**Background**

A university robotics laboratory tests navigation and science software for planetary missions on rough volcanic ground. It needs an uncrewed electric field rover with a camera mast to stand in for a flight rover. The laboratory fits and changes its own instruments, and repairs the vehicle on site with hand tools.

**Goals**

- Carry 150 kg on the deck, and 2.5 kg of instruments on the camera head besides its own cameras.
- Reach 9 km/h on the level. Climb 8° steadily and 15° in short pulls, and hold on 15° without power.
- Turn with the vehicle's middle within 2 m of the turning centre.
- Clear 150 mm stones. Each wheel follows 40 mm of rise or hollow.
- Work for two hours at walking pace on one charge.
- Carry a stereo pair at least 400 mm apart and 1.6 m up, panning ±140° and tilting 20° up and 50° down.
- Fly a tethered camera balloon that pulls 60 N.

**Constraints**

- Three vehicles a year; a middle-priced research vehicle.
- 395 kg ready to run, without payload; 48 V supply.
- At most 2,400 mm long and 1,400 mm wide with wheels straight; passes a 2,100 mm door.
- Rain, dust and loose stones.
- A stop within reach at each end and one by radio; no single fault may defeat them.
- Travels as ordinary freight; batteries replaceable from local dealers.
- Carries the laboratory's two laser scanners (155 x 156 mm, 4.5 kg), one facing out at each end, and a 195 mm survey antenna with a 5/8-11 thread.
- The maker is a small special-vehicle firm with machining, sheet-metal, welding and assembly shops. Outside suppliers offer casting, moulding, forging, gear cutting, extrusion, heat treatment, coating and circuit boards.

The designer's answer:

**What the slope asks of each wheel**

My mass budget comes to about 450 kg: batteries 100, wheels 68, drives and uprights 79, chassis and hull 72, and the rest in suspension, deck, mast and electrics. That is above the brief's 395 kg, so I size everything for the heavier figure plus payload: 600 kg, or 5.9 kN.

With rolling resistance at 5% of weight, 15° needs 1,523 + 284 = 1,807 N. On four 700 mm tyres that is 1,807 x 0.35 / 4 = 158 Nm a wheel. The 8° slope needs 97 Nm.

**Four wheels, both axles steered**

Six wheels on rockers suit a slow flight rover. Here each wheel with its drive weighs about 37 kg, so two more add 74 kg to a vehicle that is already heavy.

Skid steering saves the linkage. But with a 1,200 mm wheelbase, a 1,060 mm track and a grip of 0.6, each tyre slides with 0.6 x 1,472 = 883 N. When turning on the spot, the drive's share of this must balance the sideways share, which takes 883 x sin 48.5° = 661 N. That is 231 Nm a wheel, nearly half as much again as the climb.

Steering the front alone, at 24.4° on the inner wheel, puts the vehicle's middle 3.1 m from the turning centre. Steering both axles puts it at 600 / tan 24.4° + 425 = 1,750 mm.

Each axle has one self-locking 3 kN electric jack on a 130 mm arm. A three-cornered lever and two tie rods share the angle, 24.4° inside and 15.4° outside, so all wheels aim at one centre. At lock the jack gives 3,000 x 0.13 x cos 20° = 366 Nm. Two braked wheels standing on grippy ground need about 2 x 0.6 x 1,470 N x 0.12 m = 212 Nm.

**A drive in every corner**

A 1 kW, 3,000 rpm motor lies inboard of each upright behind a 40:1 two-stage planetary reducer. It gives 3.2 x 40 = 128 Nm before losses, rated at 110, with a peak of 200 against the reducer's limit of 230. A single 10:1 stage would ask about 16 Nm of a motor that peaks at 6. Wheel speed is 75 rpm, which is 9.9 km/h.

The reducer's splined shaft passes torque only. The alloy steel hub runs in two 40 x 68 mm taper roller bearings, which take the wheel's load. A 5 Nm spring-applied brake on the motor holds 200 Nm at the wheel, where 15° asks 133. Two screws behind plugs in the cover release it for towing.

**Suspension that can be set for the load**

Double wishbones, 300 mm from pivot to ball, give ±50 mm of travel. They are welded from 25 x 3.5 mm steel tube, with a milled head that houses a 16 mm spherical bearing, so no threaded stem is bent.

The damper moves 0.44 mm per mm of wheel travel. At ride height the 65 N/mm spring is squeezed 25 mm, which gives 25 x 65 x 0.44 = 0.72 kN at the wheel, about a corner's empty sprung weight. Winding the collar down 13 mm gives 1.09 kN for the full payload.

A bump cushion adds 800 N at the wheel, so at full bump the damper pushes with (25 + 13 + 23) x 65 + 800 / 0.47 = 5.7 kN. The upper damper tabs therefore wrap the chassis rail and are also welded to a 10 mm plate above it. I estimate 160 MPa in the rail's wall, still to be measured.

**A narrow spine with the batteries low**

Two pairs of 40 x 40 x 2 mm steel rails, one above the other, form a spine only 200 mm wide. This leaves room for long wishbones and for the motors to swing. Between the axles it widens into a hull.

Eight 12 V, 38 Ah sealed lead blocks stand in the hull as two 48 V strings, 3.65 kWh. A lithium pack of that energy would weigh about 35 kg and would come just under the mass limit, if my budget holds. It loses on freight rules and on local replacement. The blocks slide out through side doors.

Above them a bare aluminium shelf carries the amplifiers, fuses and contactors in the air of two filtered fans.

**An open deck under the mast**

The deck is 4 mm aluminium with a welded 30 x 50 mm rim, bolted to four bearers. A single central pole would stand on thin plate between bearers. Four 30 x 2 mm steel legs instead rise from the rim near the corners and bend in to a cross at 1,505 mm.

Pan and tilt use two like drives: a stepper and a self-locking 50:1 worm. The cameras, bar and extra instruments weigh about 4.9 kg with their centre some 0.13 m from the tilt axis, so at 50° down they need 4.8 Nm of the 6 Nm rated, and 5.4 Nm at the drive's full 60°. A tolerance ring slips at 12 Nm, so a push on the cameras doesn't break the worm wheel's teeth.

**Flying the balloon**

A 10 Nm self-locking gear motor turns a 170 mm drum. It pulls 10 / 0.086 = 116 N on the bare drum and 101 N when filled to its flanges. The cameras sweep a circle of 328 mm radius about the mast's middle. A winch close ahead of the mast's middle, with its line at 255 mm, would hold pan to ±40° while line is out. The winch therefore stands further forward, with its line at 415 mm, 87 mm outside the sweep, and the rover stands tail to the wind, which leans the line away. The winch's foot passes between the camera computers with 5 mm on each side, and its drive hangs 74 mm above them. It overhangs the right-hand one by 40 mm, so the computers are screwed down before the winch is hung on its stand. Four screws free the winch again when that computer has to come out.

The foot lies across a deck bearer. At the motor's peak of 15 Nm the line pulls 15 / 0.086 = 174 N, 173 mm ahead of the post. That bends the 160 x 6 mm top plate with 31 MPa and draws on each of the foot's two front screws with about 0.23 kN. Both bear it easily: 6061 beside a weld yields at about 110 MPa, and an M4 thread in the deck holds over 3 kN. When the wind leans the line 45° forward, the same pull is 123 N up and 123 N forward, 633 mm above the deck. It then tips the stand about the foot's front edge and draws on each rear screw with 123 x (633 - 148) / 98 / 2 = 304 N, which it bears too. There is no level wind; from the drum's ends the line runs over a rounded edge.

**Stopping it**

Two buttons and the radio receiver lie in series in two channels. They hold the stop board's relays, which drop two contactors in series and set the brakes. The circuit restarts only if the relays and both contactors have opened.

**Making three a year**

No mould or casting pattern pays at this volume. Frames are sawn tube with laser-cut plates, welded in jigs. Panels are laser-cut, and some are folded. Uprights in 7075 and gear housings in 6061 are milled, and hubs and spindles are turned. Motors, reducers, brakes, dampers, jacks, bearings, wheels and all electronics but the stop relay board are bought.

**Cables, assembly and service**

Motor leads leave the hull through grommets, are clipped to the chassis and hang in loops that allow full lock and travel. Cables pass the deck in two M40 glands with slit inserts, so plugs stay on. The camera leads hang in a loop beside the head.

The chassis is welded and coated first. The steering levers and jacks go in next. Corners are built on the bench, then hung with wishbones, dampers and tie rods. The loaded shelf, deck, hull shells and batteries follow, then bumpers, scanners, winch, mast, head, boards and wheels. Four holes in each hub flange let a key reach the drive's bolts.

**Check against the brief**

- Deck load of 150 kg: met by springs and deck plate when spread about the deck's middle. Even gathered in a line across midspan it bends the plate with 1,500 x 424 / 4 / (796 x 4² / 6) = 75 MPa, where 5052-H32 yields at about 190. Rail stress to be tested, and the fatigue of the damper tabs' welds to be worked out before release. Head load of 2.5 kg: torque met with its centre up to 80 mm above the bar; the laboratory drills its own mounting holes.
- Mass of 395 kg: missed, at about 450 kg. My question to the laboratory, to be answered before release: does it accept 450 kg, or a lithium pack, which brings about 450 - 100 + 35 = 385 kg, still to be weighed, but gives up ordinary freight and local replacement? Supply: 48 V, met.
- Speed: met, 9.9 km/h. Slopes: torque met, 97 of 110 Nm steadily and 158 of 200 Nm in short pulls; grip, motor heating and the ground's rolling resistance, which may reach 7.5% of weight at 8°, to be tested. Holding: met, 133 of 200 Nm.
- Turning: met, 1.75 m.
- Stones: met, 199 mm under the lower kingpin bolts and 185 mm under the chassis at full bump, less about 20 mm as the tyres flatten. Wheel travel: met, 50 mm.
- Two hours: to be tested. Driving takes 294 N x 1.2 m/s / 0.7 = 500 W, and the electronics and released brakes about 380 W, so half the stored energy lasts about 2.1 h.
- Cameras: met, 490 mm apart and about 1.79 m up; at full downward tilt the pair's lenses are still 1.69 m up. Tilt: met, 30° up and 60° down. Pan: met at ±160°, and with the balloon flying too while the rover stands tail to the wind, as the line rises 415 - 328 = 87 mm outside the cameras' sweep.
- Balloon: met at the drum, at least 101 N; the friction over the rounded edge and the guide is to be tested.
- Size: met, 2,150 mm long, 1,250 mm wide, and 1,870 mm high with the cameras tilted up.
- Stops: reach met, with a button at each end no more than 0.35 m behind the bumper's face, and one by radio; two channels provided; fault behaviour to be analysed fault by fault, then tested. Rain, dust and loose stones: to be tested.
- Freight and batteries: met by sealed lead blocks. Scanners and antenna: mounts met; their free view is to be tested.
- Price: not costed; parts and hours must be priced before release.

Weak spots: at full lock and travel together I estimate only 7 mm between tyre and deck, and 7 mm between motor and lower wishbone, so packed mud can rub. This stays open: a shorter jack stroke, for 22° at the inner wheel, would widen both gaps and still turn in 600 / tan 22° + 425 = 1,910 mm. The bumper stands only 10 mm ahead of the scanner's face. It needs longer stays, for which the length limit leaves 125 mm at each end.

design.py (build123d, millimetres) builds the pieces and their assembly, and ends with product, the parts list, where each made piece names the folder of its shop programs. Its other words: bodies: what moves as one, the first standing still; joins: how the copies of a body hold; joints: a tree, each at 0 in the pose drawn; stops: copies that meet at the end of a range; loops: pins that close a linkage; couples: gears, screws, belts and cables; rolls: how it runs on the floor; springs: their two ends; cables: drawn only; order: each copy with the way it comes from, and how far; show: about six seconds of the product at work; along: threaded on before the wire is fixed; bends: pressed aside as the other moves; carries: the load of its use; yearly: how many are made in a year; spec: the ratings, loads, sizes and flows of such a product; drives: what moves each axis; tools: tool points with their payload. Part 1 of 6:

FILE: design.py
"""Four-wheel-drive, four-wheel-steer field rover with a camera mast. The nose is +y."""
import math
from collections import namedtuple
from functools import reduce
from itertools import product as every

from build123d import *


# ---- Stance
WHEELBASE, TRACK = 1200, 1060
TYRE_D, TYRE_W = 700, 190
AXLE_Y, HUB_Z = WHEELBASE / 2, TYRE_D / 2
STEER = 4.5
WHEEL_TRAVEL = 50  # each way from ride height
BOTH = (1, -1)
CH = 0.5  # lead-in chamfer
PITCH = {3: 0.5, 4: 0.7, 5: 0.8, 6: 1, 8: 1.25, 10: 1.5, 12: 1.75, 16: 2}
CLEAR = {3: 3.4, 4: 4.5, 5: 5.5, 6: 6.6, 8: 9, 10: 11, 12: 13, 16: 17}
PIN_PLAY, LUG_PLAY = 0.2, 0.3  # on a bolt that works as a pin; through two welded lugs
PILOT = 3.9  # for a tapping screw 4.8
VENT = 4  # in a tube that is welded shut
CRUSH_D, CRUSH_WALL = 12, 1.5  # tube round each bolt through a hollow section

# ---- Chassis of welded steel tube
TUBE, TUBE_WALL, TUBE_R = 40, 2, 3
RAIL_X, RAIL_L, LOWER_RAIL_Z, UPPER_RAIL_Z = 80, 1650, 280, 665
SPINE_X, FLOOR_Z, SPINE_Z = RAIL_X + TUBE / 2, LOWER_RAIL_Z + TUBE / 2, UPPER_RAIL_Z + TUBE / 2
DECK_Z = SPINE_Z + TUBE
POST_W, POST_DEEP, POST_WALL, POST_FOOT = 50, 40, 3, 235
END_Y, END_BEARER_L = (RAIL_L - TUBE) / 2, 2 * (SPINE_X + POST_DEEP)
HULL_X, HULL_Y, HULL_TUBE = 340, 232, 30
DECK_BOLT_X = 250
STAY_BOLT_Y = (730, 800)
BEARING_PLATE_L, BEARING_PLATE_W, BEARING_PLATE_T = 180, 80, 10
TAB_T, TAB_GAP, TAB_R = 5, 20, 14
TAB_TOE, TAB_HEEL, TAB_PLAY = 5, 12, 0.3  # the damper tab's jaws: depth at their tips and under the rail's corner, play on the rail
GROMMET_HOLE, GROMMET_WALL, GROMMET_FLANGE, GROMMET_LIP = 36, 3, 4, 2.5
CLIP_W, CLIP_T, CLIP_LINER, CLIP_WIDE, CLIP_BEND, CLIP_HOLE, CLIP_Z = 12, 0.8, 1.5, 14.4, 1.5, 5.3, 435  # P-clips
CLIP_HOLE_X, CLIP_RUN, CLIP_ARC = {12: 13.5, 16: 14.5}, {12: 5.93, 16: 7}, {12: 289, 16: 294}  # by bundle, as sold
CLIP_WALL, CLIP_LEG, CLIP_SCREW_X = CLIP_T + CLIP_LINER, 2 * CLIP_T + 0.2, {d: x + 0.1 for d, x in CLIP_HOLE_X.items()}
GLAND_PLATE_T, GLAND_Z, GLAND_X = 2, 600, (-62, 0, 62)
TOW_EYE_R, TOW_HOLE, TOW_REACH, TOW_T = 24, 25, 40, 10

# ---- Hull, batteries and the shelf of electrics
TRAY_T, TRAY_H, TRAY_LIP, TRAY_Y = 2, 20, 25, HULL_Y - HULL_TUBE
BAY_X, BAY_Y, BAY_Z = HULL_X - 3 * TRAY_T, TRAY_Y - TRAY_T, FLOOR_Z + TRAY_T
SHELL_T, SHELL_Z = 2, (450, DECK_Z - 2)
SHELL_SCREW_Z, DOOR_SCREW_Z, DOOR_GAP = (470, 665), (350, 430), 1
HATCH_Y, HATCH_Z = 208, 518  # the door's upper part fills this notch of the shell
RIVET_NUT_HOLE, RIVET_NUT_HEAD, HULL_POST_X = 9, 1.5, HULL_X - HULL_TUBE / 2
BATTERY, TERMINAL, TERMINAL_H, HANDLE, HANDLE_Z = (280, 97, 184), (28, 160), 8, (26, 76, 12), 100
BATTERY_PLAY, POLE_FUSE, LINER = 0.5, (24, 20), (260, 5, 12)
DIVIDER_T, DIVIDER_H, SILL, SILL_SCREW_Y = 5, 18, 20, 150
BATTERY_X, BATTERY_TOP = DIVIDER_T / 2 + BATTERY_PLAY + BATTERY[0] / 2, BAY_Z + BATTERY[2]
SILL_X = 2 * BATTERY_X - DIVIDER_T / 2 + SILL / 2
CLAMP, PAD, PAD_FITTED = (30, 20), (550, 30, 10), 6.5
CLAMP_Y, CLAMP_Z, CLAMP_ROD_L = BAY_Y - BATTERY[1], BATTERY_TOP + PAD_FITTED, 225
SHELF_Z, SHELF_T, SHELF_L, SHELF_LIP, SHELF_PLAY = 520, 4, 676, 36, 2
LEDGE, LEDGE_T, SHELF_SCREW, SHELF_HOLE, SHELF_GROMMET_X = 30, 3, (320, 179), 8, 306
SHELF_Y = BAY_Y - LEDGE_T - SHELF_PLAY
FAN, FAN_T, FAN_HOLES, FAN_BORE, FAN_HUB, FAN_AT, FILTER = 92, 25, 82.5, 88, 37, (175, 622), (98, 10)
BOARD, BOARD_R, BOARD_HOLES, STANDOFF_H = (126, 100, 1.6), 3, (116, 56), 12
BOARD_PLUGS = [(x, y) for y in (42, -42) for x in (-50, -25, 0, 25, 50)][:9]
BOX_WALL, BOX_POST, BOX_FLOOR, BOX_LID, BOX_GLAND, BOX_GLAND_Z = 3, 13, 7, 8, (15, 18), 40  # round the stop board

# ---- Double wishbones
PIVOT_X, PIVOT_Y, KINGPIN_X, ARM_DROP = 125, 200, 425, 18
BALL_Z = (235, 515)  # the lower wishbone clears the motor at full lock and droop
ARM_L = math.hypot(KINGPIN_X - PIVOT_X, ARM_DROP)
ARM_SLOPE = math.degrees(math.asin(ARM_DROP / ARM_L))
LEG_D, LEG_WALL = 25, 3.5
SLEEVE_D, SLEEVE_L, SLEEVE_BORE, BUSH_GRIP, BUSH_CORE = 32, 40, 25, 0.05, 18
HEAD_SIDE, HEAD_L, HEAD_BACK = 30, 55, 38
HEAD_EYE, HEAD_EYE_T, HEAD_BLEND, HEAD_SHOULDER, HEAD_GRIP, HEAD_GROOVE = 44, 21, 12, (30, 1), 0.02, (33.7, 1.3)  # the shoulder: bore, chamfer
HEAD_RING = (28.5, 1.2)  # bore, thickness
HEAD_X = ARM_L - HEAD_BACK - HEAD_L
LEG_RUN = (HEAD_X + HEAD_L / 2 - SLEEVE_D / 2, PIVOT_Y - HEAD_SIDE / 2)
LEG_L, LEG_ANGLE = math.hypot(*LEG_RUN), math.degrees(math.atan2(LEG_RUN[1], LEG_RUN[0]))
Ball = namedtuple("Ball", "d ball_w eye_w eye_d ball_d")
BALL_JOINT, TIE_END, TIE_REACH, TIE_STUD = Ball(16, 21, 15, 32, 28.58), Ball(12, 16, 12, 32, 22.23), 54, 33  # ISO 12240-1 and -4, series K
BALL_SPACER, TIE_SPACER = (19.4, 9.5, 28), (15.4, 8, 22)  # at the ball, length, at the foot; one on each side of every ball
PIVOT_SHIM, PIVOT_BOLT = (18, 12.2, 1), (12, 80, 30)  # shims are picked to fill each fork; the bolt's plain shank spans it
CORE_L = POST_W - 2 * POST_WALL - 2 * PIVOT_SHIM[2]  # of the pivot bush

# ---- Coil-over damper
DAMPER_TOP, DAMPER_FOOT = (130, 700), (180, 30)  # on the chassis; on the upper wishbone
DAMPER_D, DAMPER_BARREL, DAMPER_ROD, DAMPER_EYE, PISTON = 35, 140, 12, 26, (26, 90, 98)
BARREL_THREAD, BUMP_CUSHION = (22, 60, 1.5), (28, 40)  # the collar is wound down 13 for the full payload; the cushion adds 800 N at the wheel
SEAT_D, SEAT_T, SEAT_SPIGOT, SPRING_START = 62, 6, (38.4, 4), 35
SPRING_D, SPRING_WIRE, SPRING_COILS, SPRING_FITTED, SPRING_FREE = 57, 9, 9, 155, 180  # 65 N/mm, 14 at the wheel; seated at full droop

# ---- Steering
STEER_ARM, STEER_ARM_T, ARM_SCREW_Y = 130, 10, 32
ACKERMANN, LEVER_SPREAD, LEVER_L = 40, 70, 125  # the arms' inset, the lever's half width and length: all four wheels turn about one centre, 24.4 and 15.4 degrees at lock
LEVER_R, EYE_R, ARM_BLEND, LEVER_WINDOW = 26, 16, 80, (38, 45, 108, 8)  # the window: half width, near and far corners, radius
TIE_D, TIE_WALL, TIE_BACK, TIE_RISE, TIE_THREAD = 18, 4, 32, 17, 28  # the rise keeps the toe steady over the wheel's travel
TIE_SPAN = math.hypot(KINGPIN_X - ACKERMANN - LEVER_SPREAD, STEER_ARM - LEVER_L)
TIE_L = math.hypot(TIE_SPAN, TIE_RISE) - 2 * TIE_BACK
COLUMN_D, JOURNAL_D, JOURNAL_PLAY, COLUMN_GAP = 30, 20, 0.04, 1
UNIT_BOLTS, UNIT_W, UNIT_FLANGE, UNIT_HUB, UNIT_RING = 90, 60, 12, 25.5, (28.2, 2.3, 33.3)  # UCFL 204
UNIT_SCREW_Z, UNIT_SCREW_ANGLES = 29, (30, 150)
COLUMN_Z = FLOOR_Z + BEARING_PLATE_T + COLUMN_GAP
COLUMN_L = SPINE_Z - COLUMN_GAP - COLUMN_Z
JACK_Z, JACK_SHUT, JACK_STROKE, JACK_TAB_T, JACK_EYE_R = 615, 235, 90, 6, 13  # the jack's end switches stop the steering at full lock
JACK_X, JACK_POST_X = -JACK_SHUT - JACK_STROKE / 2, TUBE / 2 - HULL_X
JACK_ROD, JACK_TUBE, JACK_MOTOR, JACK_OFFSET, JACK_LUG, JACK_FORK, JACK_GEAR = 25, 38, 42, 46, 30, JACK_TAB_T + 0.5, (18, 63)
SENSOR_HOLES, SENSOR_D, SENSOR_H, SENSOR_NOSE, SENSOR_EAR = 40, 24, 14, (16, 3), 3
MAGNET, MAGNET_SEAT, MAGNET_SCREW, COLUMN_THREAD = (10, 3), 10.1, (10, 7, 8), (6, 10)  # the screw: flats, head, length
BEARER_Y = (HULL_Y - TUBE / 2, AXLE_Y - STEER_ARM)

# ---- Upright, hub and wheel drive, along the wheel's axis outward from the kingpin
UPRIGHT_T, UPRIGHT_W, UPRIGHT_TOP_W, UPRIGHT_FOOT_W, UPRIGHT_R, KINGPIN_THREAD = 40, 120, 84, 50, 12, 28
UPRIGHT_LOW = BALL_Z[0] + BALL_JOINT.ball_w / 2 + BALL_SPACER[1] - HUB_Z
UPRIGHT_HIGH = BALL_Z[1] - BALL_JOINT.ball_w / 2 - BALL_SPACER[1] - STEER_ARM_T - HUB_Z
TIE_Z = HUB_Z + UPRIGHT_HIGH - TIE_SPACER[1] - TIE_END.ball_w / 2
LEVER_Z = HUB_Z + UPRIGHT_HIGH + TIE_RISE
SPIGOT_D, FLANGE_PCD, MOTOR_SHAFT = 80, 100, (19, 40)  # IEC 60072 flange B14, size 80
SPIGOT_RING, RING_CHAMFER = (SPIGOT_D, 1.5), 2.1  # each O-ring is squeezed 18% in a chamfer of the upright
TAPER_D, TAPER_BORE, TAPER_W, TAPER_CUP = 68, 40, 19, 14.5  # bearing 32008
CUP_Z, SEAL, PLUG_L, RUBBER_GRIP = (37, 68), (50, 72, 8), 8, 0.2
HOUSING_D, HOUSING_FLANGE_D, HOUSING_WEB_D, HOUSING_Z = 82, 120, 60, (14, 30, 98)
HUB_FLANGE_D, HUB_PILOT_D, HUB_BORE, HUB_LEVELS = 145, 60, 30, (5, 108, 120, 134)
WHEEL_PCD, WHEEL_THREAD, KEY_HOLE = 114.3, (12, 1.5), 18  # 4 x 114.3 wheel fitting, with 60 degree cone seats
WHEEL_BOLT_L, WHEEL_BOLT_CONE, WHEEL_BOLT_HEAD, SEAT_ANGLE = 22, 22, (17, 14), 60  # the head: flats, height
BOLT_HOLE, BOLT_BOSS, BOLT_RELIEF, BOSS_RISE = 14.5, (34, 24), (27, 17), 4  # each seat is pressed up off the hub, and springs: diameters at foot and top
SEAT_FLARE = 2 * math.tan(math.radians(SEAT_ANGLE / 2))
HUB_NUT, HUB_THREAD_END = (58, 9, 1.5), 20  # KM 8, M40 x 1.5
SPLINE, SPLINE_END = (6, 23, 28, 6), 55  # ISO 14, 6 x 23 x 28
CONE_GRIP, CUP_GRIP = 0.03, 0.07  # interference on steel, and in aluminium
CAP_GROOVE, CAP_GROOVE_Z, CAP_BARB = 58.8, (127, 130), 0.4
REDUCER_D, REDUCER_L, RATIO = 115, 95, 40
MOTOR_D, MOTOR_L, MOTOR_NECK, MOTOR_PLUGS = 120, 120, (115.4, 16), (-14, 14)
BRAKE_D, BRAKE_L, BRAKE_PCD, BRAKE_BORE = 103, 42.8, 90, 14
ENCODER_D, ENCODER_L, ENCODER_HOLES, ENCODER_BORE = 44, 16, 54, 8
COVER_L, COVER_END, COVER_SCREW, O_RING, O_RING_AT, PRY_NOTCH = 81, 3, 5, (112, 2), 12, (10, 3)
RELEASE_PCD, RELEASE_HOLE = 72, 12  # two screws draw the brake off for towing; a key reaches them through the cover
MOTOR_Z = -UPRIGHT_T / 2 - REDUCER_L
BRAKE_Z = MOTOR_Z - MOTOR_L
COVER_Z = BRAKE_Z + MOTOR_NECK[1]
WHEEL_Z = TRACK / 2 - KINGPIN_X
RIM_R, RIM_LIP_R, RIM_W, RIM_WELL_R, RIM_T, DISC_T, SPOKES = 190.5, 209, 140, 170, 3, 4, 8  # 15 x 5.5 J
LUGS, TREAD_DEEP, GROOVE_W, GROOVE_Z, SLOT_W = 40, 9, 7, 38, 13

# ---- Deck
DECK_L, DECK_W, DECK_T = 1380, 796, 4
DECK_TOP = DECK_Z + DECK_T
RIM_TUBE, RIM_HIGH, ALU_WALL, STOUT_WALL = 30, 50, 2, 3
RIM_X, RIM_Y, RIM_TOP = (DECK_W - RIM_TUBE) / 2, (DECK_L - RIM_TUBE) / 2, DECK_TOP + RIM_HIGH
PANEL_T, SIDE_BOARD_H, NOSE_BOARD_T, NOSE_BOARD_Z = 2, 130, 3, (850, 975)
SIDE_SCREW_Y, POST_SCREW_Z, NOSE_SCREW_Z = (-500, -170, 170, 500), 835, (880, 945)
DECK_GLANDS, DECK_GLAND, DECK_GLAND_NUT = [(-150, 152), (150, 152)], (40, 53, 46), (50, 9.5)  # M40 x 1.5: thread, flats, height
GLAND_BORE, GLAND_NECK, GLAND_HEX, GLAND_WASHER, INSERT = 33, (46, 30), 11, 1, (39, 30, 2)  # the insert: diameter, height, and how far the dome nut presses it
GLAND_CABLES, GLAND_PCD = [(8, 7, 5, 5, 5), (5, 5, 5, 4, 8)], 21  # the cables in the left and the right gland; each hole has its cable's size
DRAIN, DRAINS = 10, [(x * 358, y) for x in (1, -1) for y in (-650, 0, 650)]
TAIL_BOARD_W, TAIL_BOARD_Z, TAIL_BOARD_OUT, TAIL_BOARD_RISE, TAIL_SCREW = 315, 754, 55, (8, 70), (120, 738)
SOCKET_W, SOCKET_T, SOCKET_Y, SOCKET_DROP, SOCKET_LEAN = (490, 455), 3, 860, 130, 20
SOCKET_BOLT_X, STOP_DOWN, SOCKET_DOWN, SOCKET_X, SOCKET_LIP = 30, 35, 45, 155, 20
STOP_GUARD, STOP_GUARD_WALL = (68, 52, 26), 2
PANEL_HOLE, PANEL_THREAD = 22.3, (22, 1.5)  # IEC 60947-5-1, 22 mm
STOP_AT, STOP_PLATE_W, STOP_PLATE_Z, STOP_SCREW, HOOD_DEEP = (305, 802), 116, (745, 790), (30, 760), 30
ISOLATOR, ISOLATOR_STUDS, BOOT = (50, 36), 28, (20, 16)
ANTENNA_X, ANTENNA_ARM, ANTENNA_ARM_Z, ANTENNA_D, ANTENNA_H = 500, 20, 895, 195, 50
STUD_D, STUD_L, STUD_SHANK, STUD_TAIL, STUD_RELIEF, STUD_THREAD = 20, 55, 10, 34, (12.4, 4.5), (15.875, 25.4 / 11, 18)  # 5/8-11 UNC survey mount

# ---- Bumpers, scanners and the nose's fittings
BUMPER_D, BUMPER_WALL, BUMPER_L, BUMPER_Y = 40, 5, 1100, 1055
SADDLE, SADDLE_WEB, SADDLE_WASHER = (20, 40, 14), 4, (20, 2)
STAY, STAY_Y, STAY_WASHER = 30, (705, 1075), (24, 8.4, 2)  # ISO 7093: the washer spans the crush tube and bears on the stay
STAY_TOP = FLOOR_Z + STAY
BUMPER_Z = STAY_TOP + SADDLE_WEB + BUMPER_D / 2
BRACKET_T, BRACKET_W, BRACKET_Y, BRACKET_TOE, BRACKET_TOP, BRACKET_BOLT_Y = 4, 196, 905, 1020, 540, (940, 1000)
SCANNER, SCANNER_Z, SCANNER_HOLES, SCANNER_HEAD, SCANNER_BACK = (155, 156, 185), 385, (100, (25, 125)), 80, 55
SCANNER_FOOT, SCANNER_RIB, SCANNER_CAP, JUNCTION_LID = (178, 120, 8), (4, 8), (70, 44, 24), (3, 14)
NOSE_PLATE_W, NOSE_PLATE_T, NOSE_PLATE_Z, NOSE_SCREW_X, NOSE_PLATE_SCREW_Z = 360, 8, (548, 668), 120, (562, 654)
JUNCTION, JUNCTION_HOLES, JUNCTION_GLANDS = (270, 68, 112), 80, (10, -22)
NOSE_RAIL, NOSE_RAIL_X, NOSE_RAIL_Y, NOSE_RAIL_Z, NOSE_UNIT_X = 30, (-490, -142), 945, 630, -280  # clear of the tyre at full lock and bump

# ---- Mast
MAST_D, MAST_WALL, MAST_BEND = 30, 2, 60
MAST_FOOT_AT, MAST_KNEE_Z, MAST_Z, MAST_TOP_REACH, MAST_END, MAST_BOLT_REACH = (378, 580), 862, 1505, 375, 35, 100
MAST_REACH, MAST_TURN = math.hypot(*MAST_FOOT_AT), math.degrees(math.atan2(MAST_FOOT_AT[1], MAST_FOOT_AT[0]))
FOOT, FOOT_BOLTS = (40, 100, 5), 72
GUSSET, TOP_PLATE, CABLE_HOLE = (140, 196, 4), (230, 196, 6), 20
TOP_CLIP_AT, BAR_CLIP_X = (95, -45), 70
TOP_Z = MAST_Z + MAST_D / 2 + TOP_PLATE[2]

# ---- Pan and tilt: two like worm drives
PEDESTAL_H, SENSOR_WINDOW = 18, (52, 28)
GEAR_R, GEAR_REACH, GEAR_H, GEAR_CORNER, LID_T = 32, 48, 46, 5, 6
MODULE, TEETH, WORM_D, BACKLASH, PRESSURE = 0.8, 50, 12, 0.03, 20
HELIX = math.degrees(math.asin(MODULE / WORM_D))
WHEEL_D = MODULE * TEETH / math.cos(math.radians(HELIX))
WORM_LEAD, WORM_X, WORM_Z = math.pi * WHEEL_D / TEETH, (WHEEL_D + WORM_D) / 2, GEAR_H / 2
WORM_TIP_D, WORM_ROOT_D, WORM_GROOVE = WORM_D + 2 * MODULE, WORM_D - 2.5 * MODULE, 0.55
WHEEL_RIM, FLANK_R, FLANK_LEAN = 42.5, 8.5, 4.7  # the wheel's flanks wrap the worm; they are drawn as arcs
WORM_L, WORM_RELIEF, WORM_NECK, WORM_BORE, WORM_SCREW_Z = 16, 5, 9, 17, 18
WORM_TAIL, WORM_RECESS = 4 - GEAR_R, (12, 1)
GEAR_POCKET, GEAR_WALL, GEAR_EYE, WHEEL_W, WHEEL_HUB = 46, 4, 26, 8, (24, 18)
SPINDLE_BEARING, WORM_BEARING, THRUST_BEARING = (15, 32, 9), (5, 16, 5), (10, 22, 6)  # 6002, 625 and 6900
SHIM, RING_GRIP = (22, 16, 1), (0.01, -0.01, 0.01)  # DIN 988, picked to take up the worm's end play; the bearings' grip on their journals, of which the worm's tail slides in
CLUTCH_W, CLUTCH_GROOVE, CLUTCH_GRIP = 12, 13.5, 0.08  # tolerance ring
SPINDLE_SEAT, WORM_SEAT = (SPINDLE_BEARING[1] + 0.02, SPINDLE_BEARING[2]), (WORM_BEARING[1] + 0.02, WORM_BEARING[2])  # H7
SPINDLE_SEAL, GEAR_RING, GEAR_RING_CHAMFER, EYE_RELIEF, SENSOR_BORE = (20, GEAR_EYE, 4), 1, 1.4, 1, 16.1
STOP_PIN, STOP_PIN_OUT, STOP_PIN_R, STOP_PIN_ANGLE, STOP_SLOT, OVERRUN = (4, 10), 4, 19, 15, (5, 3.5), 2
SPINDLE_D, COLLAR_D, SPACER_L, OUTPUT_L, SPINDLE_THREAD = 15, 19, 7, 15, (5, 10)
KEY, KEY_SEAT, KEY_WAY = (5, 12), 3, 2.3  # DIN 6885 A 5 x 5 x 12
WHEEL_SEAT_Z, OUTPUT_Z = GEAR_WALL + SPINDLE_BEARING[2], GEAR_H + SPACER_L
CLUTCH_Z, KEY_Z = WHEEL_SEAT_Z + WHEEL_HUB[1] / 2, OUTPUT_Z + OUTPUT_L / 2
GEAR_MOUNTS = [(x, y) for x in (26, -10) for y in (-22, 22)]
LID_SCREWS = [(-27.5, 0), (36, -18), (36, 18)]
STEPPER, STEPPER_L, STEPPER_HOLES, STEPPER_PILOT, STEPPER_SHAFT = 42, 60, 31, (22, 2), (5, 24)  # NEMA 17
YOKE_X, YOKE_H, YOKE_WELL, CHEEK_T, CHEEK_SCREW = (-42, 26), 36, 24, 6, (20, 22)
PAN_Z = TOP_Z + PEDESTAL_H
TILT_Z = PAN_Z + OUTPUT_Z + YOKE_H + GEAR_REACH + 2
ARM_W, ARM_FOOT, ARM_RISE, ARM_TOP_T, ARM_TOE_X, BAR_SCREW_X = 40, 25, 42, 10, 30, (-12, 18)
BAR, BAR_WALL = (550, 40, 35), 3
BAR_Z = TILT_Z + ARM_RISE + ARM_TOP_T + BAR[2] / 2
STEREO_BASE, FILTER_D, FILTER_T, LENS_RISE, FILTER_HOLES, ZOOM_HOLES, ATTITUDE_X = 490, 140, 26, 36, 30, 58, -95
APERTURE, IMAGE_DEEP = 20, 17.5  # C mount
PAN_RANGE, TILT_RANGE = (-160, 160), (-60, 30)  # at any tilt the head stays within 328 of the pan axis

# ---- Tether winch
DRUM_Y, DRUM_Z, DRUM_D, DRUM_L, DRUM_WALL, DRUM_GROOVES = 352, 1065, 170, 150, 6, (0, 62)
DRUM_END_T, DRUM_FLANGE, DRUM_BOSS, DRUM_SET_Z, TETHER_X = 12, (198, 3), (30, 12), 8, 10
WINCH_POST, WINCH_POST_Y, WINCH_PLATE_T, WINCH_TOP_Z = (120, 60, 3), 212, 6, 1180  # over a deck bearer, which the foot's screws straddle
WINCH_FOOT, WINCH_FOOT_HOLES, WINCH_TOP_W, WINCH_TOP_Y = (200, 110), (176, 86), 160, (172, 460)
HANGER_T, HANGER_W, HANGER_X, HANGER_BUSH = 4, 44, 88, (8, 10, 15)
HANGER_HOLES = (110, 24)
WINCH_GEAR, WINCH_WORM, WINCH_CAN, WINCH_ENCODER = (72, 40), (32, 22, 32), (60, 48, 100), (44, 16)  # the worm's housing: diameter, x, z; the can: diameter, start, length
WINCH_EAR_T, WINCH_EAR_Z, WINCH_EAR_Y, WINCH_EAR_EDGE, WINCH_PILOT = 5, (-44, 60), 14, 8, (20, 3)
WINCH_SHAFT, WINCH_KEY = (14, 30), (5, 22, 2)  # DIN 6885 A 5 x 5 x 22, and how far it stands out
WINCH_MOTOR_HOLES = [(side * WINCH_EAR_Y, z) for side in BOTH for z in WINCH_EAR_Z]
LEAD_Y, LEAD_TUBE, LEAD_WALL, LEAD_H, LEAD_ROD, LEAD_CAGE, LEAD_EYE = 415, 70, 5, 100, 8, 70, 16  # a plumb line clears the head's sweep by 87; the rover stands tail to the wind, which leans it away
LEAD_HOLE, LEAD_HOLE_R = LEAD_TUBE - 20, 4  # from the drum's ends the tether runs over this hole's rounded lower edge
LINE_GUIDE = (9, 22, 3)  # bore, flange, its height
LINE_D, FERRULE = 2, (12, 6, 30)  # the ferrule: ball, shank, its length
LINE_SENSOR, LINE_SENSOR_BORE, LINE_SENSOR_SCREWS = (35, 55, 20), 15, [(side * 11, -25) for side in BOTH]

# ---- Bought electrics: case sizes, sockets on the lid, and where each stands
EAR, EAR_T, SOCKET, POWER_SOCKET, POWER_GLAND = 12, 3, (12, 8), (20, 12), (24, 18)
Case = namedtuple("Case", "length width height sockets rows screw fins plug", defaults=[SOCKET])
CASES = {
    "Drive amplifier": Case(140, 90, 35, 4, 1, 4, True, POWER_SOCKET), "Jack amplifier": Case(80, 60, 25, 3, 1, 4, False), "Axle controller": Case(120, 70, 30, 3, 2, 4, False),
    "Converter 24 V": Case(150, 90, 38, 2, 1, 4, True, POWER_SOCKET), "Converter 12 V": Case(150, 90, 38, 2, 1, 4, True, POWER_SOCKET),
    "Contactor": Case(84, 58, 50, 2, 1, 4, False, BOOT), "Fuse box": Case(216, 90, 45, 6, 2, 4, False, POWER_GLAND), "Drive fuse box": Case(152, 90, 45, 4, 2, 4, False, POWER_GLAND),
    "Branch fuse box": Case(106, 70, 36, 3, 2, 4, False, POWER_SOCKET), "Stop box": Case(184, 120, 52, 0, 0, 4, False),
    "Computer": Case(300, 210, 165, 8, 1, 4, True), "Camera computer": Case(240, 200, 210, 3, 1, 4, True), "Payload supply": Case(220, 200, 160, 10, 1, 4, True),
    "Inverter": Case(280, 130, 135, 2, 1, 4, True), "Position receiver": Case(150, 110, 120, 2, 1, 4, False), "Patch box": Case(200, 120, 150, 7, 1, 4, False),
    "Charger": Case(140, 100, 115, 2, 1, 4, True), "Radio": Case(170, 110, 60, 2, 1, 3, False), "Network switch": Case(180, 110, 30, 6, 1, 3, False),
    "Head controller": Case(110, 60, 36, 3, 2, 4, False), "Attitude sensor": Case(90, 38, 30, 1, 1, 3, False), "Stop receiver": Case(150, 30, 26, 1, 1, 3, False)}
ON_SHELF = {
    "Drive amplifier": [(240, 138), (-240, 138), (-240, -138), (240, -138)], "Jack amplifier": [(-115, 150), (115, -150)], "Axle controller": [(0, 135), (0, -135)],
    "Converter 24 V": [(18, 46)], "Fuse box": [(-170, 46)], "Contactor": [(-235, -46), (-140, -46)], "Drive fuse box": [(-10, -46)], "Branch fuse box": [(115, 140)], "Stop box": [(189, 0)]}
ON_DECK = {
    "Computer": [(-170, -340)], "Camera computer": [(-225, 340), (225, 340)], "Payload supply": [(200, -340)], "Inverter": [(205, -570)],
    "Position receiver": [(-265, -590)], "Patch box": [(-60, -560)], "Charger": [(-230, 590)], "Converter 12 V": [(-220, -35)]}
RACK, RACK_T, RACK_FOOT, RACK_SCREW_X, RACK_AT = (200, 260, 205), 3, 28, 70, [(250, -35), (-220, -35)]
RACK_HOLES = (CASES["Radio"].length - EAR, CASES["Network switch"].length - EAR)
RACK_UNIT_Y, WHIP = (-50, 50), (10, 170)

X, Y, Z = Vector(1, 0, 0), Vector(0, 1, 0), Vector(0, 0, 1)
BASE = (Align.CENTER, Align.CENTER, Align.MIN)
CUT = Mode.SUBTRACT


# ---------------------------------------------------------------- features
def sin(degrees):
    return math.sin(math.radians(degrees))


def cos(degrees):
    return math.cos(math.radians(degrees))


def circle_of(count, pcd, start=0):
    return [(pcd / 2 * cos(start + 360 * k / count), pcd / 2 * sin(start + 360 * k / count)) for k in range(count)]


def corners_of(across, along):
    return [(x * across / 2, y * along / 2) for x in BOTH for y in BOTH]


def boss(d, length, way, *starts, mode=Mode.ADD):
    """Round bosses that grow from the given points."""
    with Locations(*[Plane(start, z_dir=way) for start in starts]):
        Cylinder(d / 2, length, align=BASE, mode=mode)


def holes(d, depth, way, *mouths):
    boss(d, depth, way, *mouths, mode=CUT)


def seat(d, depth, way, mouth, lead=CH):
    """A bore with its lead-in."""
    holes(d, depth, way, mouth)
    with Locations(Plane(mouth, z_dir=way)):
        Cone(d / 2 + lead, d / 2, lead, align=BASE, mode=CUT)


def tapped(d, depth, way, *mouths):
    """Blind threads, with the tap drill's run-out and point under them."""
    core, drilled = d - PITCH[d], depth + 2 * PITCH[d]
    holes(d, depth, way, *mouths)
    holes(core, drilled, way, *mouths)
    with Locations(*[Plane(Vector(mouth) + way * drilled, z_dir=way) for mouth in mouths]):
        Cone(core / 2, 0, 0.3 * core, align=BASE, mode=CUT)


def countersunk(d, depth, way, *mouths):
    """Clearance holes for ISO 10642 heads."""
    holes(CLEAR[d], depth, way, *mouths)
    with Locations(*[Plane(mouth, z_dir=way) for mouth in mouths]):
        Cone(1.12 * d, 0, 1.12 * d, align=BASE, mode=CUT)


def crush_holes(d, depth, wall, *mouths):
    """For bolts down through a box section: the upper wall lets in a crush tube, which stands on the lower one."""
    holes(CLEAR[d], depth, -Z, *mouths)
    holes(CRUSH_D + PIN_PLAY, wall, -Z, *mouths)


def block(xs, ys, zs, mode=Mode.ADD):
    with Locations((sum(xs) / 2, sum(ys) / 2, sum(zs) / 2)):
        Box(*[abs(b - a) for a, b in (xs, ys, zs)], mode=mode)


def about(size):
    return -size / 2, size / 2


def lathe_section(outside, inside=()):
    """Half section of a round piece from its (diameter, z) corners, both lists from the bottom up."""
    inside = inside or [(0, outside[0][1]), (0, outside[-1][1])]
    with BuildSketch(Plane.XZ) as section:
        Polygon(*[(d / 2, z) for d, z in [*outside, *inside[::-1]]], align=None)
    return section.sketch


def chamfered(d, low, high, size=CH):
    """Corners of a plain diameter with a chamfer at each end; a bore takes a negative size."""
    return [(d - 2 * size, low), (d, low + abs(size)), (d, high - abs(size)), (d - 2 * size, high)]


def box_section(plane, w, h, wall, r=0):
    with BuildSketch(plane) as section:
        if r:
            RectangleRounded(w, h, r)
            RectangleRounded(w - 2 * wall, h - 2 * wall, r - wall, mode=CUT)
        else:
            Rectangle(w, h)
            Rectangle(w - 2 * wall, h - 2 * wall, mode=CUT)
    return section.sketch


def steel_tube(plane, side=TUBE):
    return box_section(plane, side, side, TUBE_WALL, TUBE_R)


def bent_section(plane, corners, t, r=None):
    """Section of bent sheet: the corners follow one face, the metal lies to their left, r is the inside radius."""
    r, face = r or t, [Vector(c) for c in corners]
    left = [Z.cross((b - a).normalized()) for a, b in zip(face, face[1:])]
    back = [p + (a + b) * (t / (1 + a.dot(b))) for p, a, b in zip(face, [left[0], *left], [*left, left[-1]])]
    with BuildSketch(plane) as section:
        Polygon(*face, *back[::-1], align=None)
        for p, q, a, b in zip(face[1:-1], back[1:-1], left, left[1:]):
            inner, outer = (q, p) if a.cross(b).Z > 0 else (p, q)
            fillet(section.vertices().sort_by_distance(inner)[0], r)
            fillet(section.vertices().sort_by_distance(outer)[0], r + t)
    return section.sketch


def belted(plane, *circles):
    """The outline that a belt takes round circles (x, y, r), given anticlockwise; r = 0 is a corner."""
    pairs = list(zip(circles, [*circles[1:], circles[0]]))
    normals = [math.degrees(math.atan2(b[1] - a[1], b[0] - a[0]) - math.acos((a[2] - b[2]) / math.dist(a[:2], b[:2]))) for a, b in pairs]
    with BuildSketch(plane) as outline:
        with BuildLine():
            for (a, b), here, after in zip(pairs, normals, [*normals[1:], normals[0]]):
                Line((a[0] + a[2] * cos(here), a[1] + a[2] * sin(here)), (b[0] + b[2] * cos(here), b[1] + b[2] * sin(here)))
                if b[2]:
                    CenterArc(b[:2], b[2], here, (after - here) % 360)
        make_face()
    return outline.sketch


def rounded_plate(w, h, r=5, centre=(0, 0), plane=Plane.XY):
    with BuildSketch(plane) as outline:
        with Locations(centre):
            RectangleRounded(w, h, r)
    return outline.sketch


def case_holes(name, at=(0, 0)):
    return [(at[0] + side * (CASES[name].length - EAR) / 2, at[1]) for side in BOTH]


# ---------------------------------------------------------------- linkage
def arm_angle(lift):
    """Slope of the wishbones, downward, with the wheel so far above ride height."""
    return math.degrees(math.asin((ARM_DROP - lift) / ARM_L))


def damper_foot(lift=0):
    a = arm_angle(lift)
    return PIVOT_X + DAMPER_FOOT[0] * cos(a) + DAMPER_FOOT[1] * sin(a), BALL_Z[1] + ARM_DROP - DAMPER_FOOT[0] * sin(a) + DAMPER_FOOT[1] * cos(a)


def turned_by(x, y, angle):
    return x * cos(angle) - y * sin(angle), x * sin(angle) + y * cos(angle)


def wheel_angle(lever, side):
    """Steer angle of one wheel for an angle of the axle's lever."""
    x, y = turned_by(side * LEVER_SPREAD, -LEVER_L, lever)
    span, arm = math.hypot(side * KINGPIN_X - x, y), math.hypot(ACKERMANN, STEER_ARM)
    opening = math.degrees(math.acos((span ** 2 + arm ** 2 - TIE_SPAN ** 2) / (2 * span * arm)))
    angle = math.degrees(math.atan2(y, x - side * KINGPIN_X) - math.atan2(-STEER_ARM, -side * ACKERMANN)) + side * opening
    return (angle + 180) % 360 - 180


DAMPER_L = math.dist(DAMPER_TOP, damper_foot())
DAMPER_IN, DAMPER_OUT = (abs(math.dist(DAMPER_TOP, damper_foot(lift)) - DAMPER_L) for lift in (WHEEL_TRAVEL, -WHEEL_TRAVEL))


# ---------------------------------------------------------------- chassis
def make_lower_rail():
    with BuildPart() as rail:
        extrude(steel_tube(Plane.XZ), RAIL_L / 2, both=True)
        crush_holes(8, TUBE, TUBE_WALL, *[(0, end * y, TUBE / 2) for end in BOTH for y in STAY_BOLT_Y])
    return rail.part


def make_upper_rail():
    with BuildPart() as rail:
        extrude(steel_tube(Plane.XZ), RAIL_L / 2, both=True)
    return rail.part


def make_end_tie():
    with BuildPart() as tie:
        extrude(steel_tube(Plane.YZ), RAIL_X - TUBE / 2, both=True)
        holes(VENT, TUBE_WALL, Z, (0, 0, -TUBE / 2))
    return tie.part


def make_tow_eye():
    """Its root is x = 0, on the end tie."""
    with BuildPart() as eye:
        extrude(belted(Plane.XY, (TOW_REACH, 0, TOW_EYE_R), (0, TUBE / 2, 0), (0, -TUBE / 2, 0)), TOW_T / 2, both=True)
        holes(TOW_HOLE, TOW_T, Z, (TOW_REACH, 0, -TOW_T / 2))
    return eye.part


def make_end_bearer():
    with BuildPart() as bearer:
        extrude(steel_tube(Plane.YZ), END_BEARER_L / 2, both=True)
        crush_holes(8, TUBE, TUBE_WALL, *[(side * SOCKET_BOLT_X, 0, TUBE / 2) for side in BOTH])
    return bearer.part


def make_deck_bearer():
    with BuildPart() as bearer:
        extrude(steel_tube(Plane.YZ), HULL_X, both=True)
        crush_holes(8, TUBE, TUBE_WALL, *[(side * DECK_BOLT_X, 0, TUBE / 2) for side in BOTH])
    return bearer.part


def crush_tube(length):
    """Its upper end is z = 0."""
    with BuildPart() as tube:
        with BuildSketch():
            Circle(CRUSH_D / 2)
            Circle(CRUSH_D / 2 - CRUSH_WALL, mode=CUT)
        extrude(amount=-length)
    return tube.part


def make_frame_crush_tube():
    return crush_tube(TUBE - TUBE_WALL)


def make_floor_bearer():
    with BuildPart() as bearer:
        extrude(steel_tube(Plane.YZ, HULL_TUBE), HULL_X, both=True)
    return bearer.part


def make_hull_post():
    """Rivet nuts go into its outer face for the door and the shell."""
    foot = FLOOR_Z + HULL_TUBE
    with BuildPart() as post:
        extrude(steel_tube(Plane.XY, HULL_TUBE), SPINE_Z - foot)
        holes(RIVET_NUT_HOLE, TUBE_WALL, -X, *[(HULL_TUBE / 2, 0, z - foot) for z in (*DOOR_SCREW_Z, *SHELL_SCREW_Z)])
    return post.part


def make_pivot_post():
    """A channel whose flanges are the lugs of two wishbone pivots."""
    with BuildPart() as post:
        with BuildSketch():
            Rectangle(POST_W, POST_DEEP, align=(Align.CENTER, Align.MIN))
            with Locations((0, POST_WALL)):
                Rectangle(POST_W - 2 * POST_WALL, POST_DEEP, align=(Align.CENTER, Align.MIN), mode=CUT)
        extrude(amount=SPINE_Z - POST_FOOT)
        holes(12 + PIN_PLAY, POST_W, -X, *[(POST_W / 2, PIVOT_X - SPINE_X, z + ARM_DROP - POST_FOOT) for z in BALL_Z])
        holes(CLEAR[6], POST_W, -X, *[(POST_W / 2, NOSE_SCREW_X - SPINE_X, z - POST_FOOT) for z in NOSE_PLATE_SCREW_Z])
        holes(CLEAR[5], POST_WALL, Y, (0, 0, CLIP_Z + CLIP_SCREW_X[16] - POST_FOOT))
    return post.part


def make_bearing_plate():
    with BuildPart() as plate:
        extrude(rounded_plate(BEARING_PLATE_L, BEARING_PLATE_W), BEARING_PLATE_T)
        holes(SENSOR_NOSE[0] + 0.4, BEARING_PLATE_T, Z, (0, 0))
        holes(10, BEARING_PLATE_T, Z, *circle_of(2, UNIT_BOLTS))
        holes(3, BEARING_PLATE_T, Z, *circle_of(2, SENSOR_HOLES))
    return plate.part


def make_jack_post():
    length = SPINE_Z - JACK_Z - JACK_TAB_T / 2
    with BuildPart() as post:
        extrude(steel_tube(Plane.XY), length)
        holes(VENT, TUBE_WALL, -Y, (0, TUBE / 2, length / 2))
    return post.part


def make_jack_tab():
    back, half = JACK_POST_X - JACK_X, TUBE / 2
    with BuildPart() as tab:
        extrude(belted(Plane.XY, (0, 0, JACK_EYE_R), (back + half - 3, half - 3, 6), (back - half + 3, half - 3, 6), (back - half + 3, 3 - half, 6), (back + half - 3, 3 - half, 6)), JACK_TAB_T)
        holes(10 + PIN_PLAY, JACK_TAB_T, Z, (0, 0))
    return tab.part


def make_damper_tab():
    """Its origin is the damper's eye. One jaw is welded to the bearing plate and one under the upper rail, so that the spring's load doesn't bend the rail's thin wall."""
    wall, edge, tip = (x - DAMPER_TOP[0] for x in (SPINE_X, BEARING_PLATE_L / 2, SPINE_X - TUBE + TUBE_R))
    over, top, under = (z - DAMPER_TOP[1] for z in (SPINE_Z + BEARING_PLATE_T, SPINE_Z, SPINE_Z - TUBE - TAB_PLAY))
    with BuildPart() as tab:
        extrude(belted(Plane.XY, (0, 0, TAB_R), (tip, over + TAB_TOE, 0), (tip, under - TAB_TOE, 0), (wall, under, TAB_HEEL)), TAB_T)
        with BuildSketch():
            Polygon((tip, over), (tip, under), (wall, under), (wall, top), (edge, over), align=None)
        extrude(amount=TAB_T, mode=CUT)
        holes(10 + LUG_PLAY, TAB_T, Z, (0, 0))
    return tab.part


FAN_SCREWS = corners_of(FAN_HOLES, FAN_HOLES)
CLAMP_SCREWS, SILL_SCREWS = corners_of(2 * HULL_POST_X, 2 * CLAMP_Y), corners_of(2 * SILL_X, 2 * SILL_SCREW_Y)
SHELF_SCREWS, SHELF_GROMMETS = corners_of(2 * SHELF_SCREW[0], 2 * SHELF_SCREW[1]), circle_of(2, 2 * SHELF_GROMMET_X)


def make_gland_plate():
    """Shuts one end of the hull, from the tray up to the deck bearer, and is welded from outside. Air goes in and out behind the shells' wings."""
    low = FLOOR_Z + TRAY_H
    with BuildPart() as plate:
        with BuildSketch():
            with Locations((0, (low + SPINE_Z) / 2)):
                Rectangle(2 * BAY_X, SPINE_Z - low)
            with Locations(*[(side * RAIL_X, SPINE_Z) for side in BOTH]):
                Rectangle(TUBE + 0.6, 2 * TUBE, mode=CUT)
        extrude(amount=GLAND_PLATE_T)
        holes(GROMMET_HOLE, GLAND_PLATE_T, Z, *[(x, GLAND_Z) for x in GLAND_X])
        for side in BOTH:
            holes(FAN_BORE, GLAND_PLATE_T, Z, (side * FAN_AT[0], FAN_AT[1]))
            holes(CLEAR[4], GLAND_PLATE_T, Z, *[(side * FAN_AT[0] + x, FAN_AT[1] + y) for x, y in FAN_SCREWS])
    return plate.part


def make_battery_tray():
    """Its side lips hang down, so that the blocks slide straight out through the doors."""
    with BuildPart() as tray:
        extrude(bent_section(Plane.YZ, [(-TRAY_Y, TRAY_H), (-TRAY_Y, 0), (TRAY_Y, 0), (TRAY_Y, TRAY_H)], TRAY_T), BAY_X, both=True)
        side = HULL_X - TRAY_T
        extrude(bent_section(Plane.XZ, [(-side, -TRAY_LIP), (-side, 0), (side, 0), (side, -TRAY_LIP)], TRAY_T), TRAY_Y - 3 * TRAY_T, both=True)
        holes(CLEAR[8], TRAY_T, Z, *CLAMP_SCREWS, *SILL_SCREWS)
    return tray.part


def divider(length, slot_z):
    """The dividers halve into each other and part the tray into four cells of two blocks."""
    with BuildPart() as strip:
        with BuildSketch() as outline:
            Rectangle(length, DIVIDER_H, align=(Align.CENTER, Align.MIN))
            chamfer(outline.vertices().group_by(Axis.Y)[0], 4)
            with Locations((0, slot_z)):
                Rectangle(DIVIDER_T + 0.4, DIVIDER_H + 0.4, mode=CUT)
        extrude(amount=DIVIDER_T / 2, both=True)
    return strip.part


def make_long_divider():
    return divider(2 * BATTERY[0], DIVIDER_H)


def make_cross_divider():
    return divider(2 * BAY_Y - 1, 0)


def make_battery_clamp():
    """Lies over the edges of four blocks; its rods are drawn down by nuts under the tray."""
    with BuildPart() as clamp:
        block(about(SHELF_L), about(CLAMP[0]), (0, CLAMP[1]))
        holes(8, CLAMP[1], Z, *circle_of(2, 2 * HULL_POST_X))
    return clamp.part


def make_clamp_pillar():
    """Sets the pad's squeeze."""
    return crush_tube(CLAMP_Z - BAY_Z)


def make_battery_sill():
    """Keeps one string from sliding at its door."""
    with BuildPart() as sill:
        block(about(SILL), about(2 * SILL_SCREW_Y + 2 * SILL), (0, SILL))
        holes(8, SILL, Z, *circle_of(2, 2 * SILL_SCREW_Y, 90))
    return sill.part


def make_battery_liner():
    """Takes up the blocks' differing widths, and presses them against the tray's lip; its glued face is y = 0."""
    with BuildPart() as liner:
        block(about(LINER[0]), (0, LINER[1]), (-LINER[2], 0))
    return liner.part


def make_battery_pad():
    """Takes up the blocks' differing heights; its glued face is z = 0."""
    with BuildPart() as pad:
        block(about(PAD[0]), about(PAD[1]), (-PAD[2], 0))
    return pad.part


def make_battery_door():
    low, top = SHELL_Z[0] - DOOR_GAP, HATCH_Z - DOOR_GAP
    with BuildPart() as door:
        extrude(rounded_plate(2 * HULL_Y, low - FLOOR_Z, 3, (0, (FLOOR_Z + low) / 2)), SHELL_T)
        extrude(rounded_plate(2 * (HATCH_Y - DOOR_GAP), top - FLOOR_Z, 3, (0, (FLOOR_Z + top) / 2)), SHELL_T)
        holes(CLEAR[6], SHELL_T, Z, *[(end * (HULL_Y - HULL_TUBE / 2), z) for end in BOTH for z in DOOR_SCREW_Z])
    return door.part


def make_shelf_ledge():
    """The shelf slides in on it."""
    with BuildPart() as ledge:
        with BuildSketch(Plane.YZ):
            Polygon((0, 0), (LEDGE, 0), (LEDGE, LEDGE_T), (LEDGE_T, LEDGE_T), (LEDGE_T, LEDGE), (0, LEDGE), align=None)
        extrude(amount=BAY_X, both=True)
        holes(CLEAR[6], LEDGE_T, Z, *[(side * SHELF_SCREW[0], BAY_Y - SHELF_SCREW[1]) for side in BOTH])
    return ledge.part


def make_shelf():
    """Carries the drive electrics and spreads their heat into the fans' air."""
    with BuildPart() as shelf:
        extrude(bent_section(Plane.YZ, [(-SHELF_Y, SHELF_LIP), (-SHELF_Y, 0), (SHELF_Y, 0), (SHELF_Y, SHELF_LIP)], SHELF_T, 5), SHELF_L / 2, both=True)
        holes(SHELF_HOLE, SHELF_T, Z, *SHELF_SCREWS)  # wide, for the weldment's scatter
        holes(GROMMET_HOLE, SHELF_T, Z, *SHELF_GROMMETS)
        holes(4, SHELF_T, Z, *[hole for name, spots in ON_SHELF.items() for at in spots for hole in case_holes(name, at)])
    return shelf.part


def make_hull_shell():
    side = HULL_X + RIVET_NUT_HEAD
    with BuildPart() as shell:
        extrude(bent_section(Plane.XY.offset(SHELL_Z[0]), [(SPINE_X + 0.5, HULL_Y + 0.3), (side, HULL_Y + 0.3), (side, -HULL_Y - 0.3), (SPINE_X + 0.5, -HULL_Y - 0.3)], SHELL_T), SHELL_Z[1] - SHELL_Z[0], Z)
        block((side, side + SHELL_T), about(2 * HATCH_Y), (SHELL_Z[0], HATCH_Z), CUT)
        holes(CLEAR[6], SHELL_T, X, *[(side, end * (HULL_Y - HULL_TUBE / 2), z) for end in BOTH for z in SHELL_SCREW_Z])
    return shell.part


def make_stop_board():
    with BuildPart() as board:
        extrude(rounded_plate(*BOARD[:2], BOARD_R), BOARD[2])
        holes(3.2, BOARD[2], Z, *corners_of(*BOARD_HOLES))
    return board.part


# ---------------------------------------------------------------- suspension
def make_wishbone_leg():
    """Notched for the sleeve at its origin, mitred for the head at the other end."""
    across = Vector(-sin(LEG_ANGLE), cos(LEG_ANGLE))
    with BuildPart() as leg:
        with BuildSketch(Plane.YZ.offset(-LEG_D)):
            Circle(LEG_D / 2)
            Circle(LEG_D / 2 - LEG_WALL, mode=CUT)
        extrude(amount=LEG_L + 2 * LEG_D)
        split(bisect_by=Plane((LEG_L, 0, 0), z_dir=across))
        sleeve = Vector(cos(LEG_ANGLE), sin(LEG_ANGLE)) * (-SLEEVE_D / 2)
        split(bisect_by=Plane(sleeve, z_dir=-sleeve))
        holes(SLEEVE_D, 4 * SLEEVE_L, across, sleeve - across * 2 * SLEEVE_L)
        holes(VENT, LEG_D, -Z, (LEG_L / 2, 0, LEG_D / 2))
    return leg.part


SLEEVE_OUTSIDE, SLEEVE_INSIDE = chamfered(SLEEVE_D, *about(SLEEVE_L)), chamfered(SLEEVE_BORE, *about(SLEEVE_L), -CH)


def make_wishbone_sleeve():
    with BuildPart() as sleeve:
        revolve(lathe_section(SLEEVE_OUTSIDE, SLEEVE_INSIDE), Axis.Z)
    return sleeve.part


BALL_X, HEAD_BORE = HEAD_L + HEAD_BACK, BALL_JOINT.eye_d - HEAD_GRIP


def wishbone_head_outline():
    with BuildSketch() as outline:
        Rectangle(BALL_X, HEAD_SIDE, align=(Align.MIN, Align.CENTER))
        with Locations((BALL_X, 0)):
            Circle(HEAD_EYE / 2)
        fillet(outline.vertices().filter_by(lambda corner: 0 < corner.X < BALL_X), HEAD_BLEND)
    return outline.sketch


def make_wishbone_head():
    """Houses the ball joint, which is pressed in from below: its shoulder takes the corner's load, a ring the hanging wheel's."""
    face, race = HEAD_EYE_T / 2, BALL_JOINT.eye_w / 2
    with BuildPart() as head:
        extrude(wishbone_head_outline(), HEAD_SIDE / 2, both=True)
        for side in BOTH:
            holes(2 * HEAD_BACK, HEAD_SIDE, Z * side, (BALL_X, 0, side * face))
        seat(HEAD_SHOULDER[0], HEAD_EYE_T, -Z, (BALL_X, 0, face), HEAD_SHOULDER[1])
        seat(HEAD_BORE, face + race, Z, (BALL_X, 0, -face))
        holes(*HEAD_GROOVE, -Z, (BALL_X, 0, -race))
    return head.part

def make_ball_joint():
    """The outer ring of a spherical plain bearing."""
    with BuildPart() as ring:
        Cylinder(BALL_JOINT.eye_d / 2, BALL_JOINT.eye_w)
        chamfer(ring.edges().filter_by(GeomType.CIRCLE), 0.3)
        Sphere(BALL_JOINT.ball_d / 2 + 0.03, mode=CUT)
    return ring.part


def make_wishbone_tab():
    """On the upper wishbone's head; its origin is the damper's eye."""
    x, z = HEAD_X - DAMPER_FOOT[0], HEAD_SIDE / 2 - DAMPER_FOOT[1]
    with BuildPart() as tab:
        extrude(belted(Plane.XY, (0, 0, TAB_R), (x, z, 0), (x + HEAD_L - 5, z, 0), (x + HEAD_L - 5, z + 8, 0)), TAB_T)
        holes(10 + LUG_PLAY, TAB_T, Z, (0, 0))
    return tab.part


def make_pivot_bush():
    """Outer shell and liner of a maintenance-free pivot bush."""
    with BuildPart() as bush:
        Cylinder((SLEEVE_BORE + BUSH_GRIP) / 2, SLEEVE_L)
        Cylinder(BUSH_CORE / 2 + 0.03, SLEEVE_L, mode=CUT)
        Cylinder(BUSH_CORE / 2 + 1.53, 10.1, mode=CUT)
    return bush.part


def make_pivot_core():
    with BuildPart() as core:
        Cylinder(BUSH_CORE / 2, CORE_L)
        Cylinder(BUSH_CORE / 2 + 1.5, 10)
        Cylinder(6.05, POST_W, mode=CUT)
    return core.part


def make_rod_end(size):
    """The ball's centre is the origin, the stud points along -x."""
    with BuildPart() as body:
        Cylinder(size.eye_d / 2, size.eye_w)
        fillet(body.edges().filter_by(GeomType.CIRCLE), 0.15 * size.eye_w)
        boss(size.d, TIE_REACH - size.ball_d / 2, X, (-TIE_REACH, 0, 0))
        for side in BOTH:
            holes(0.7 * size.ball_d + 0.3 * size.eye_d, size.d, Z * side, (0, 0, side * 0.45 * size.eye_w))
        Sphere(size.ball_d / 2 + 0.03, mode=CUT)
    return body.part


def make_rod_end_ball(size):
    with BuildPart() as ball:
        Sphere(size.ball_d / 2)
        Box(size.eye_d, size.eye_d, size.ball_w, mode=Mode.INTERSECT)
        Cylinder(size.d / 2 + 0.02, size.ball_w, mode=CUT)
    return ball.part


def spacer_profile(outer, bore, length):
    return chamfered(outer, 0, length), [(bore, 0), (bore, length)]


def cone_profile(top, length, foot, bore):
    """A spacer whose narrow end leaves its ball room to tilt, and whose foot spreads the bolt's pull."""
    return [(foot - 0.6, 0), (foot, 0.3), (foot, 3), (top, length)], [(bore, 0), (bore, length)]


BALL_SPACER_PROFILE, TIE_SPACER_PROFILE = cone_profile(*BALL_SPACER, BALL_JOINT.d + PIN_PLAY), cone_profile(*TIE_SPACER, TIE_END.d + PIN_PLAY)
SPINDLE_SPACER_PROFILE = spacer_profile(COLLAR_D + 1, SPINDLE_D + PIN_PLAY, SPACER_L)


def make_ball_spacer():
    with BuildPart() as spacer:
        revolve(lathe_section(*BALL_SPACER_PROFILE), Axis.Z)
    return spacer.part


def make_tie_spacer():
    with BuildPart() as spacer:
        revolve(lathe_section(*TIE_SPACER_PROFILE), Axis.Z)
    return spacer.part


def damper_eye(z):
    """Eye, bush and the sleeve that the bolt clamps, as one"""
    boss(DAMPER_EYE, TAB_GAP - 0.4, Y, (0, 0.2 - TAB_GAP / 2, z))
    holes(10.1, TAB_GAP, Y, (0, -TAB_GAP / 2, z))


def make_damper_body():
    """The upper eye is the origin; the piston's two ends of travel are the suspension's stops."""
    with BuildPart() as body:
        revolve(lathe_section([(16, 8), (16, BARREL_THREAD[0] - 4), (DAMPER_D, BARREL_THREAD[0]), (DAMPER_D, DAMPER_BARREL)]), Axis.Z)
        damper_eye(0)
        holes(PISTON[0] + 0.1, PISTON[2] - PISTON[1] + DAMPER_IN + DAMPER_OUT, Z, (0, 0, PISTON[1] - DAMPER_IN))
        holes(DAMPER_ROD + 0.1, DAMPER_BARREL, Z, (0, 0, PISTON[1]))
    return body.part
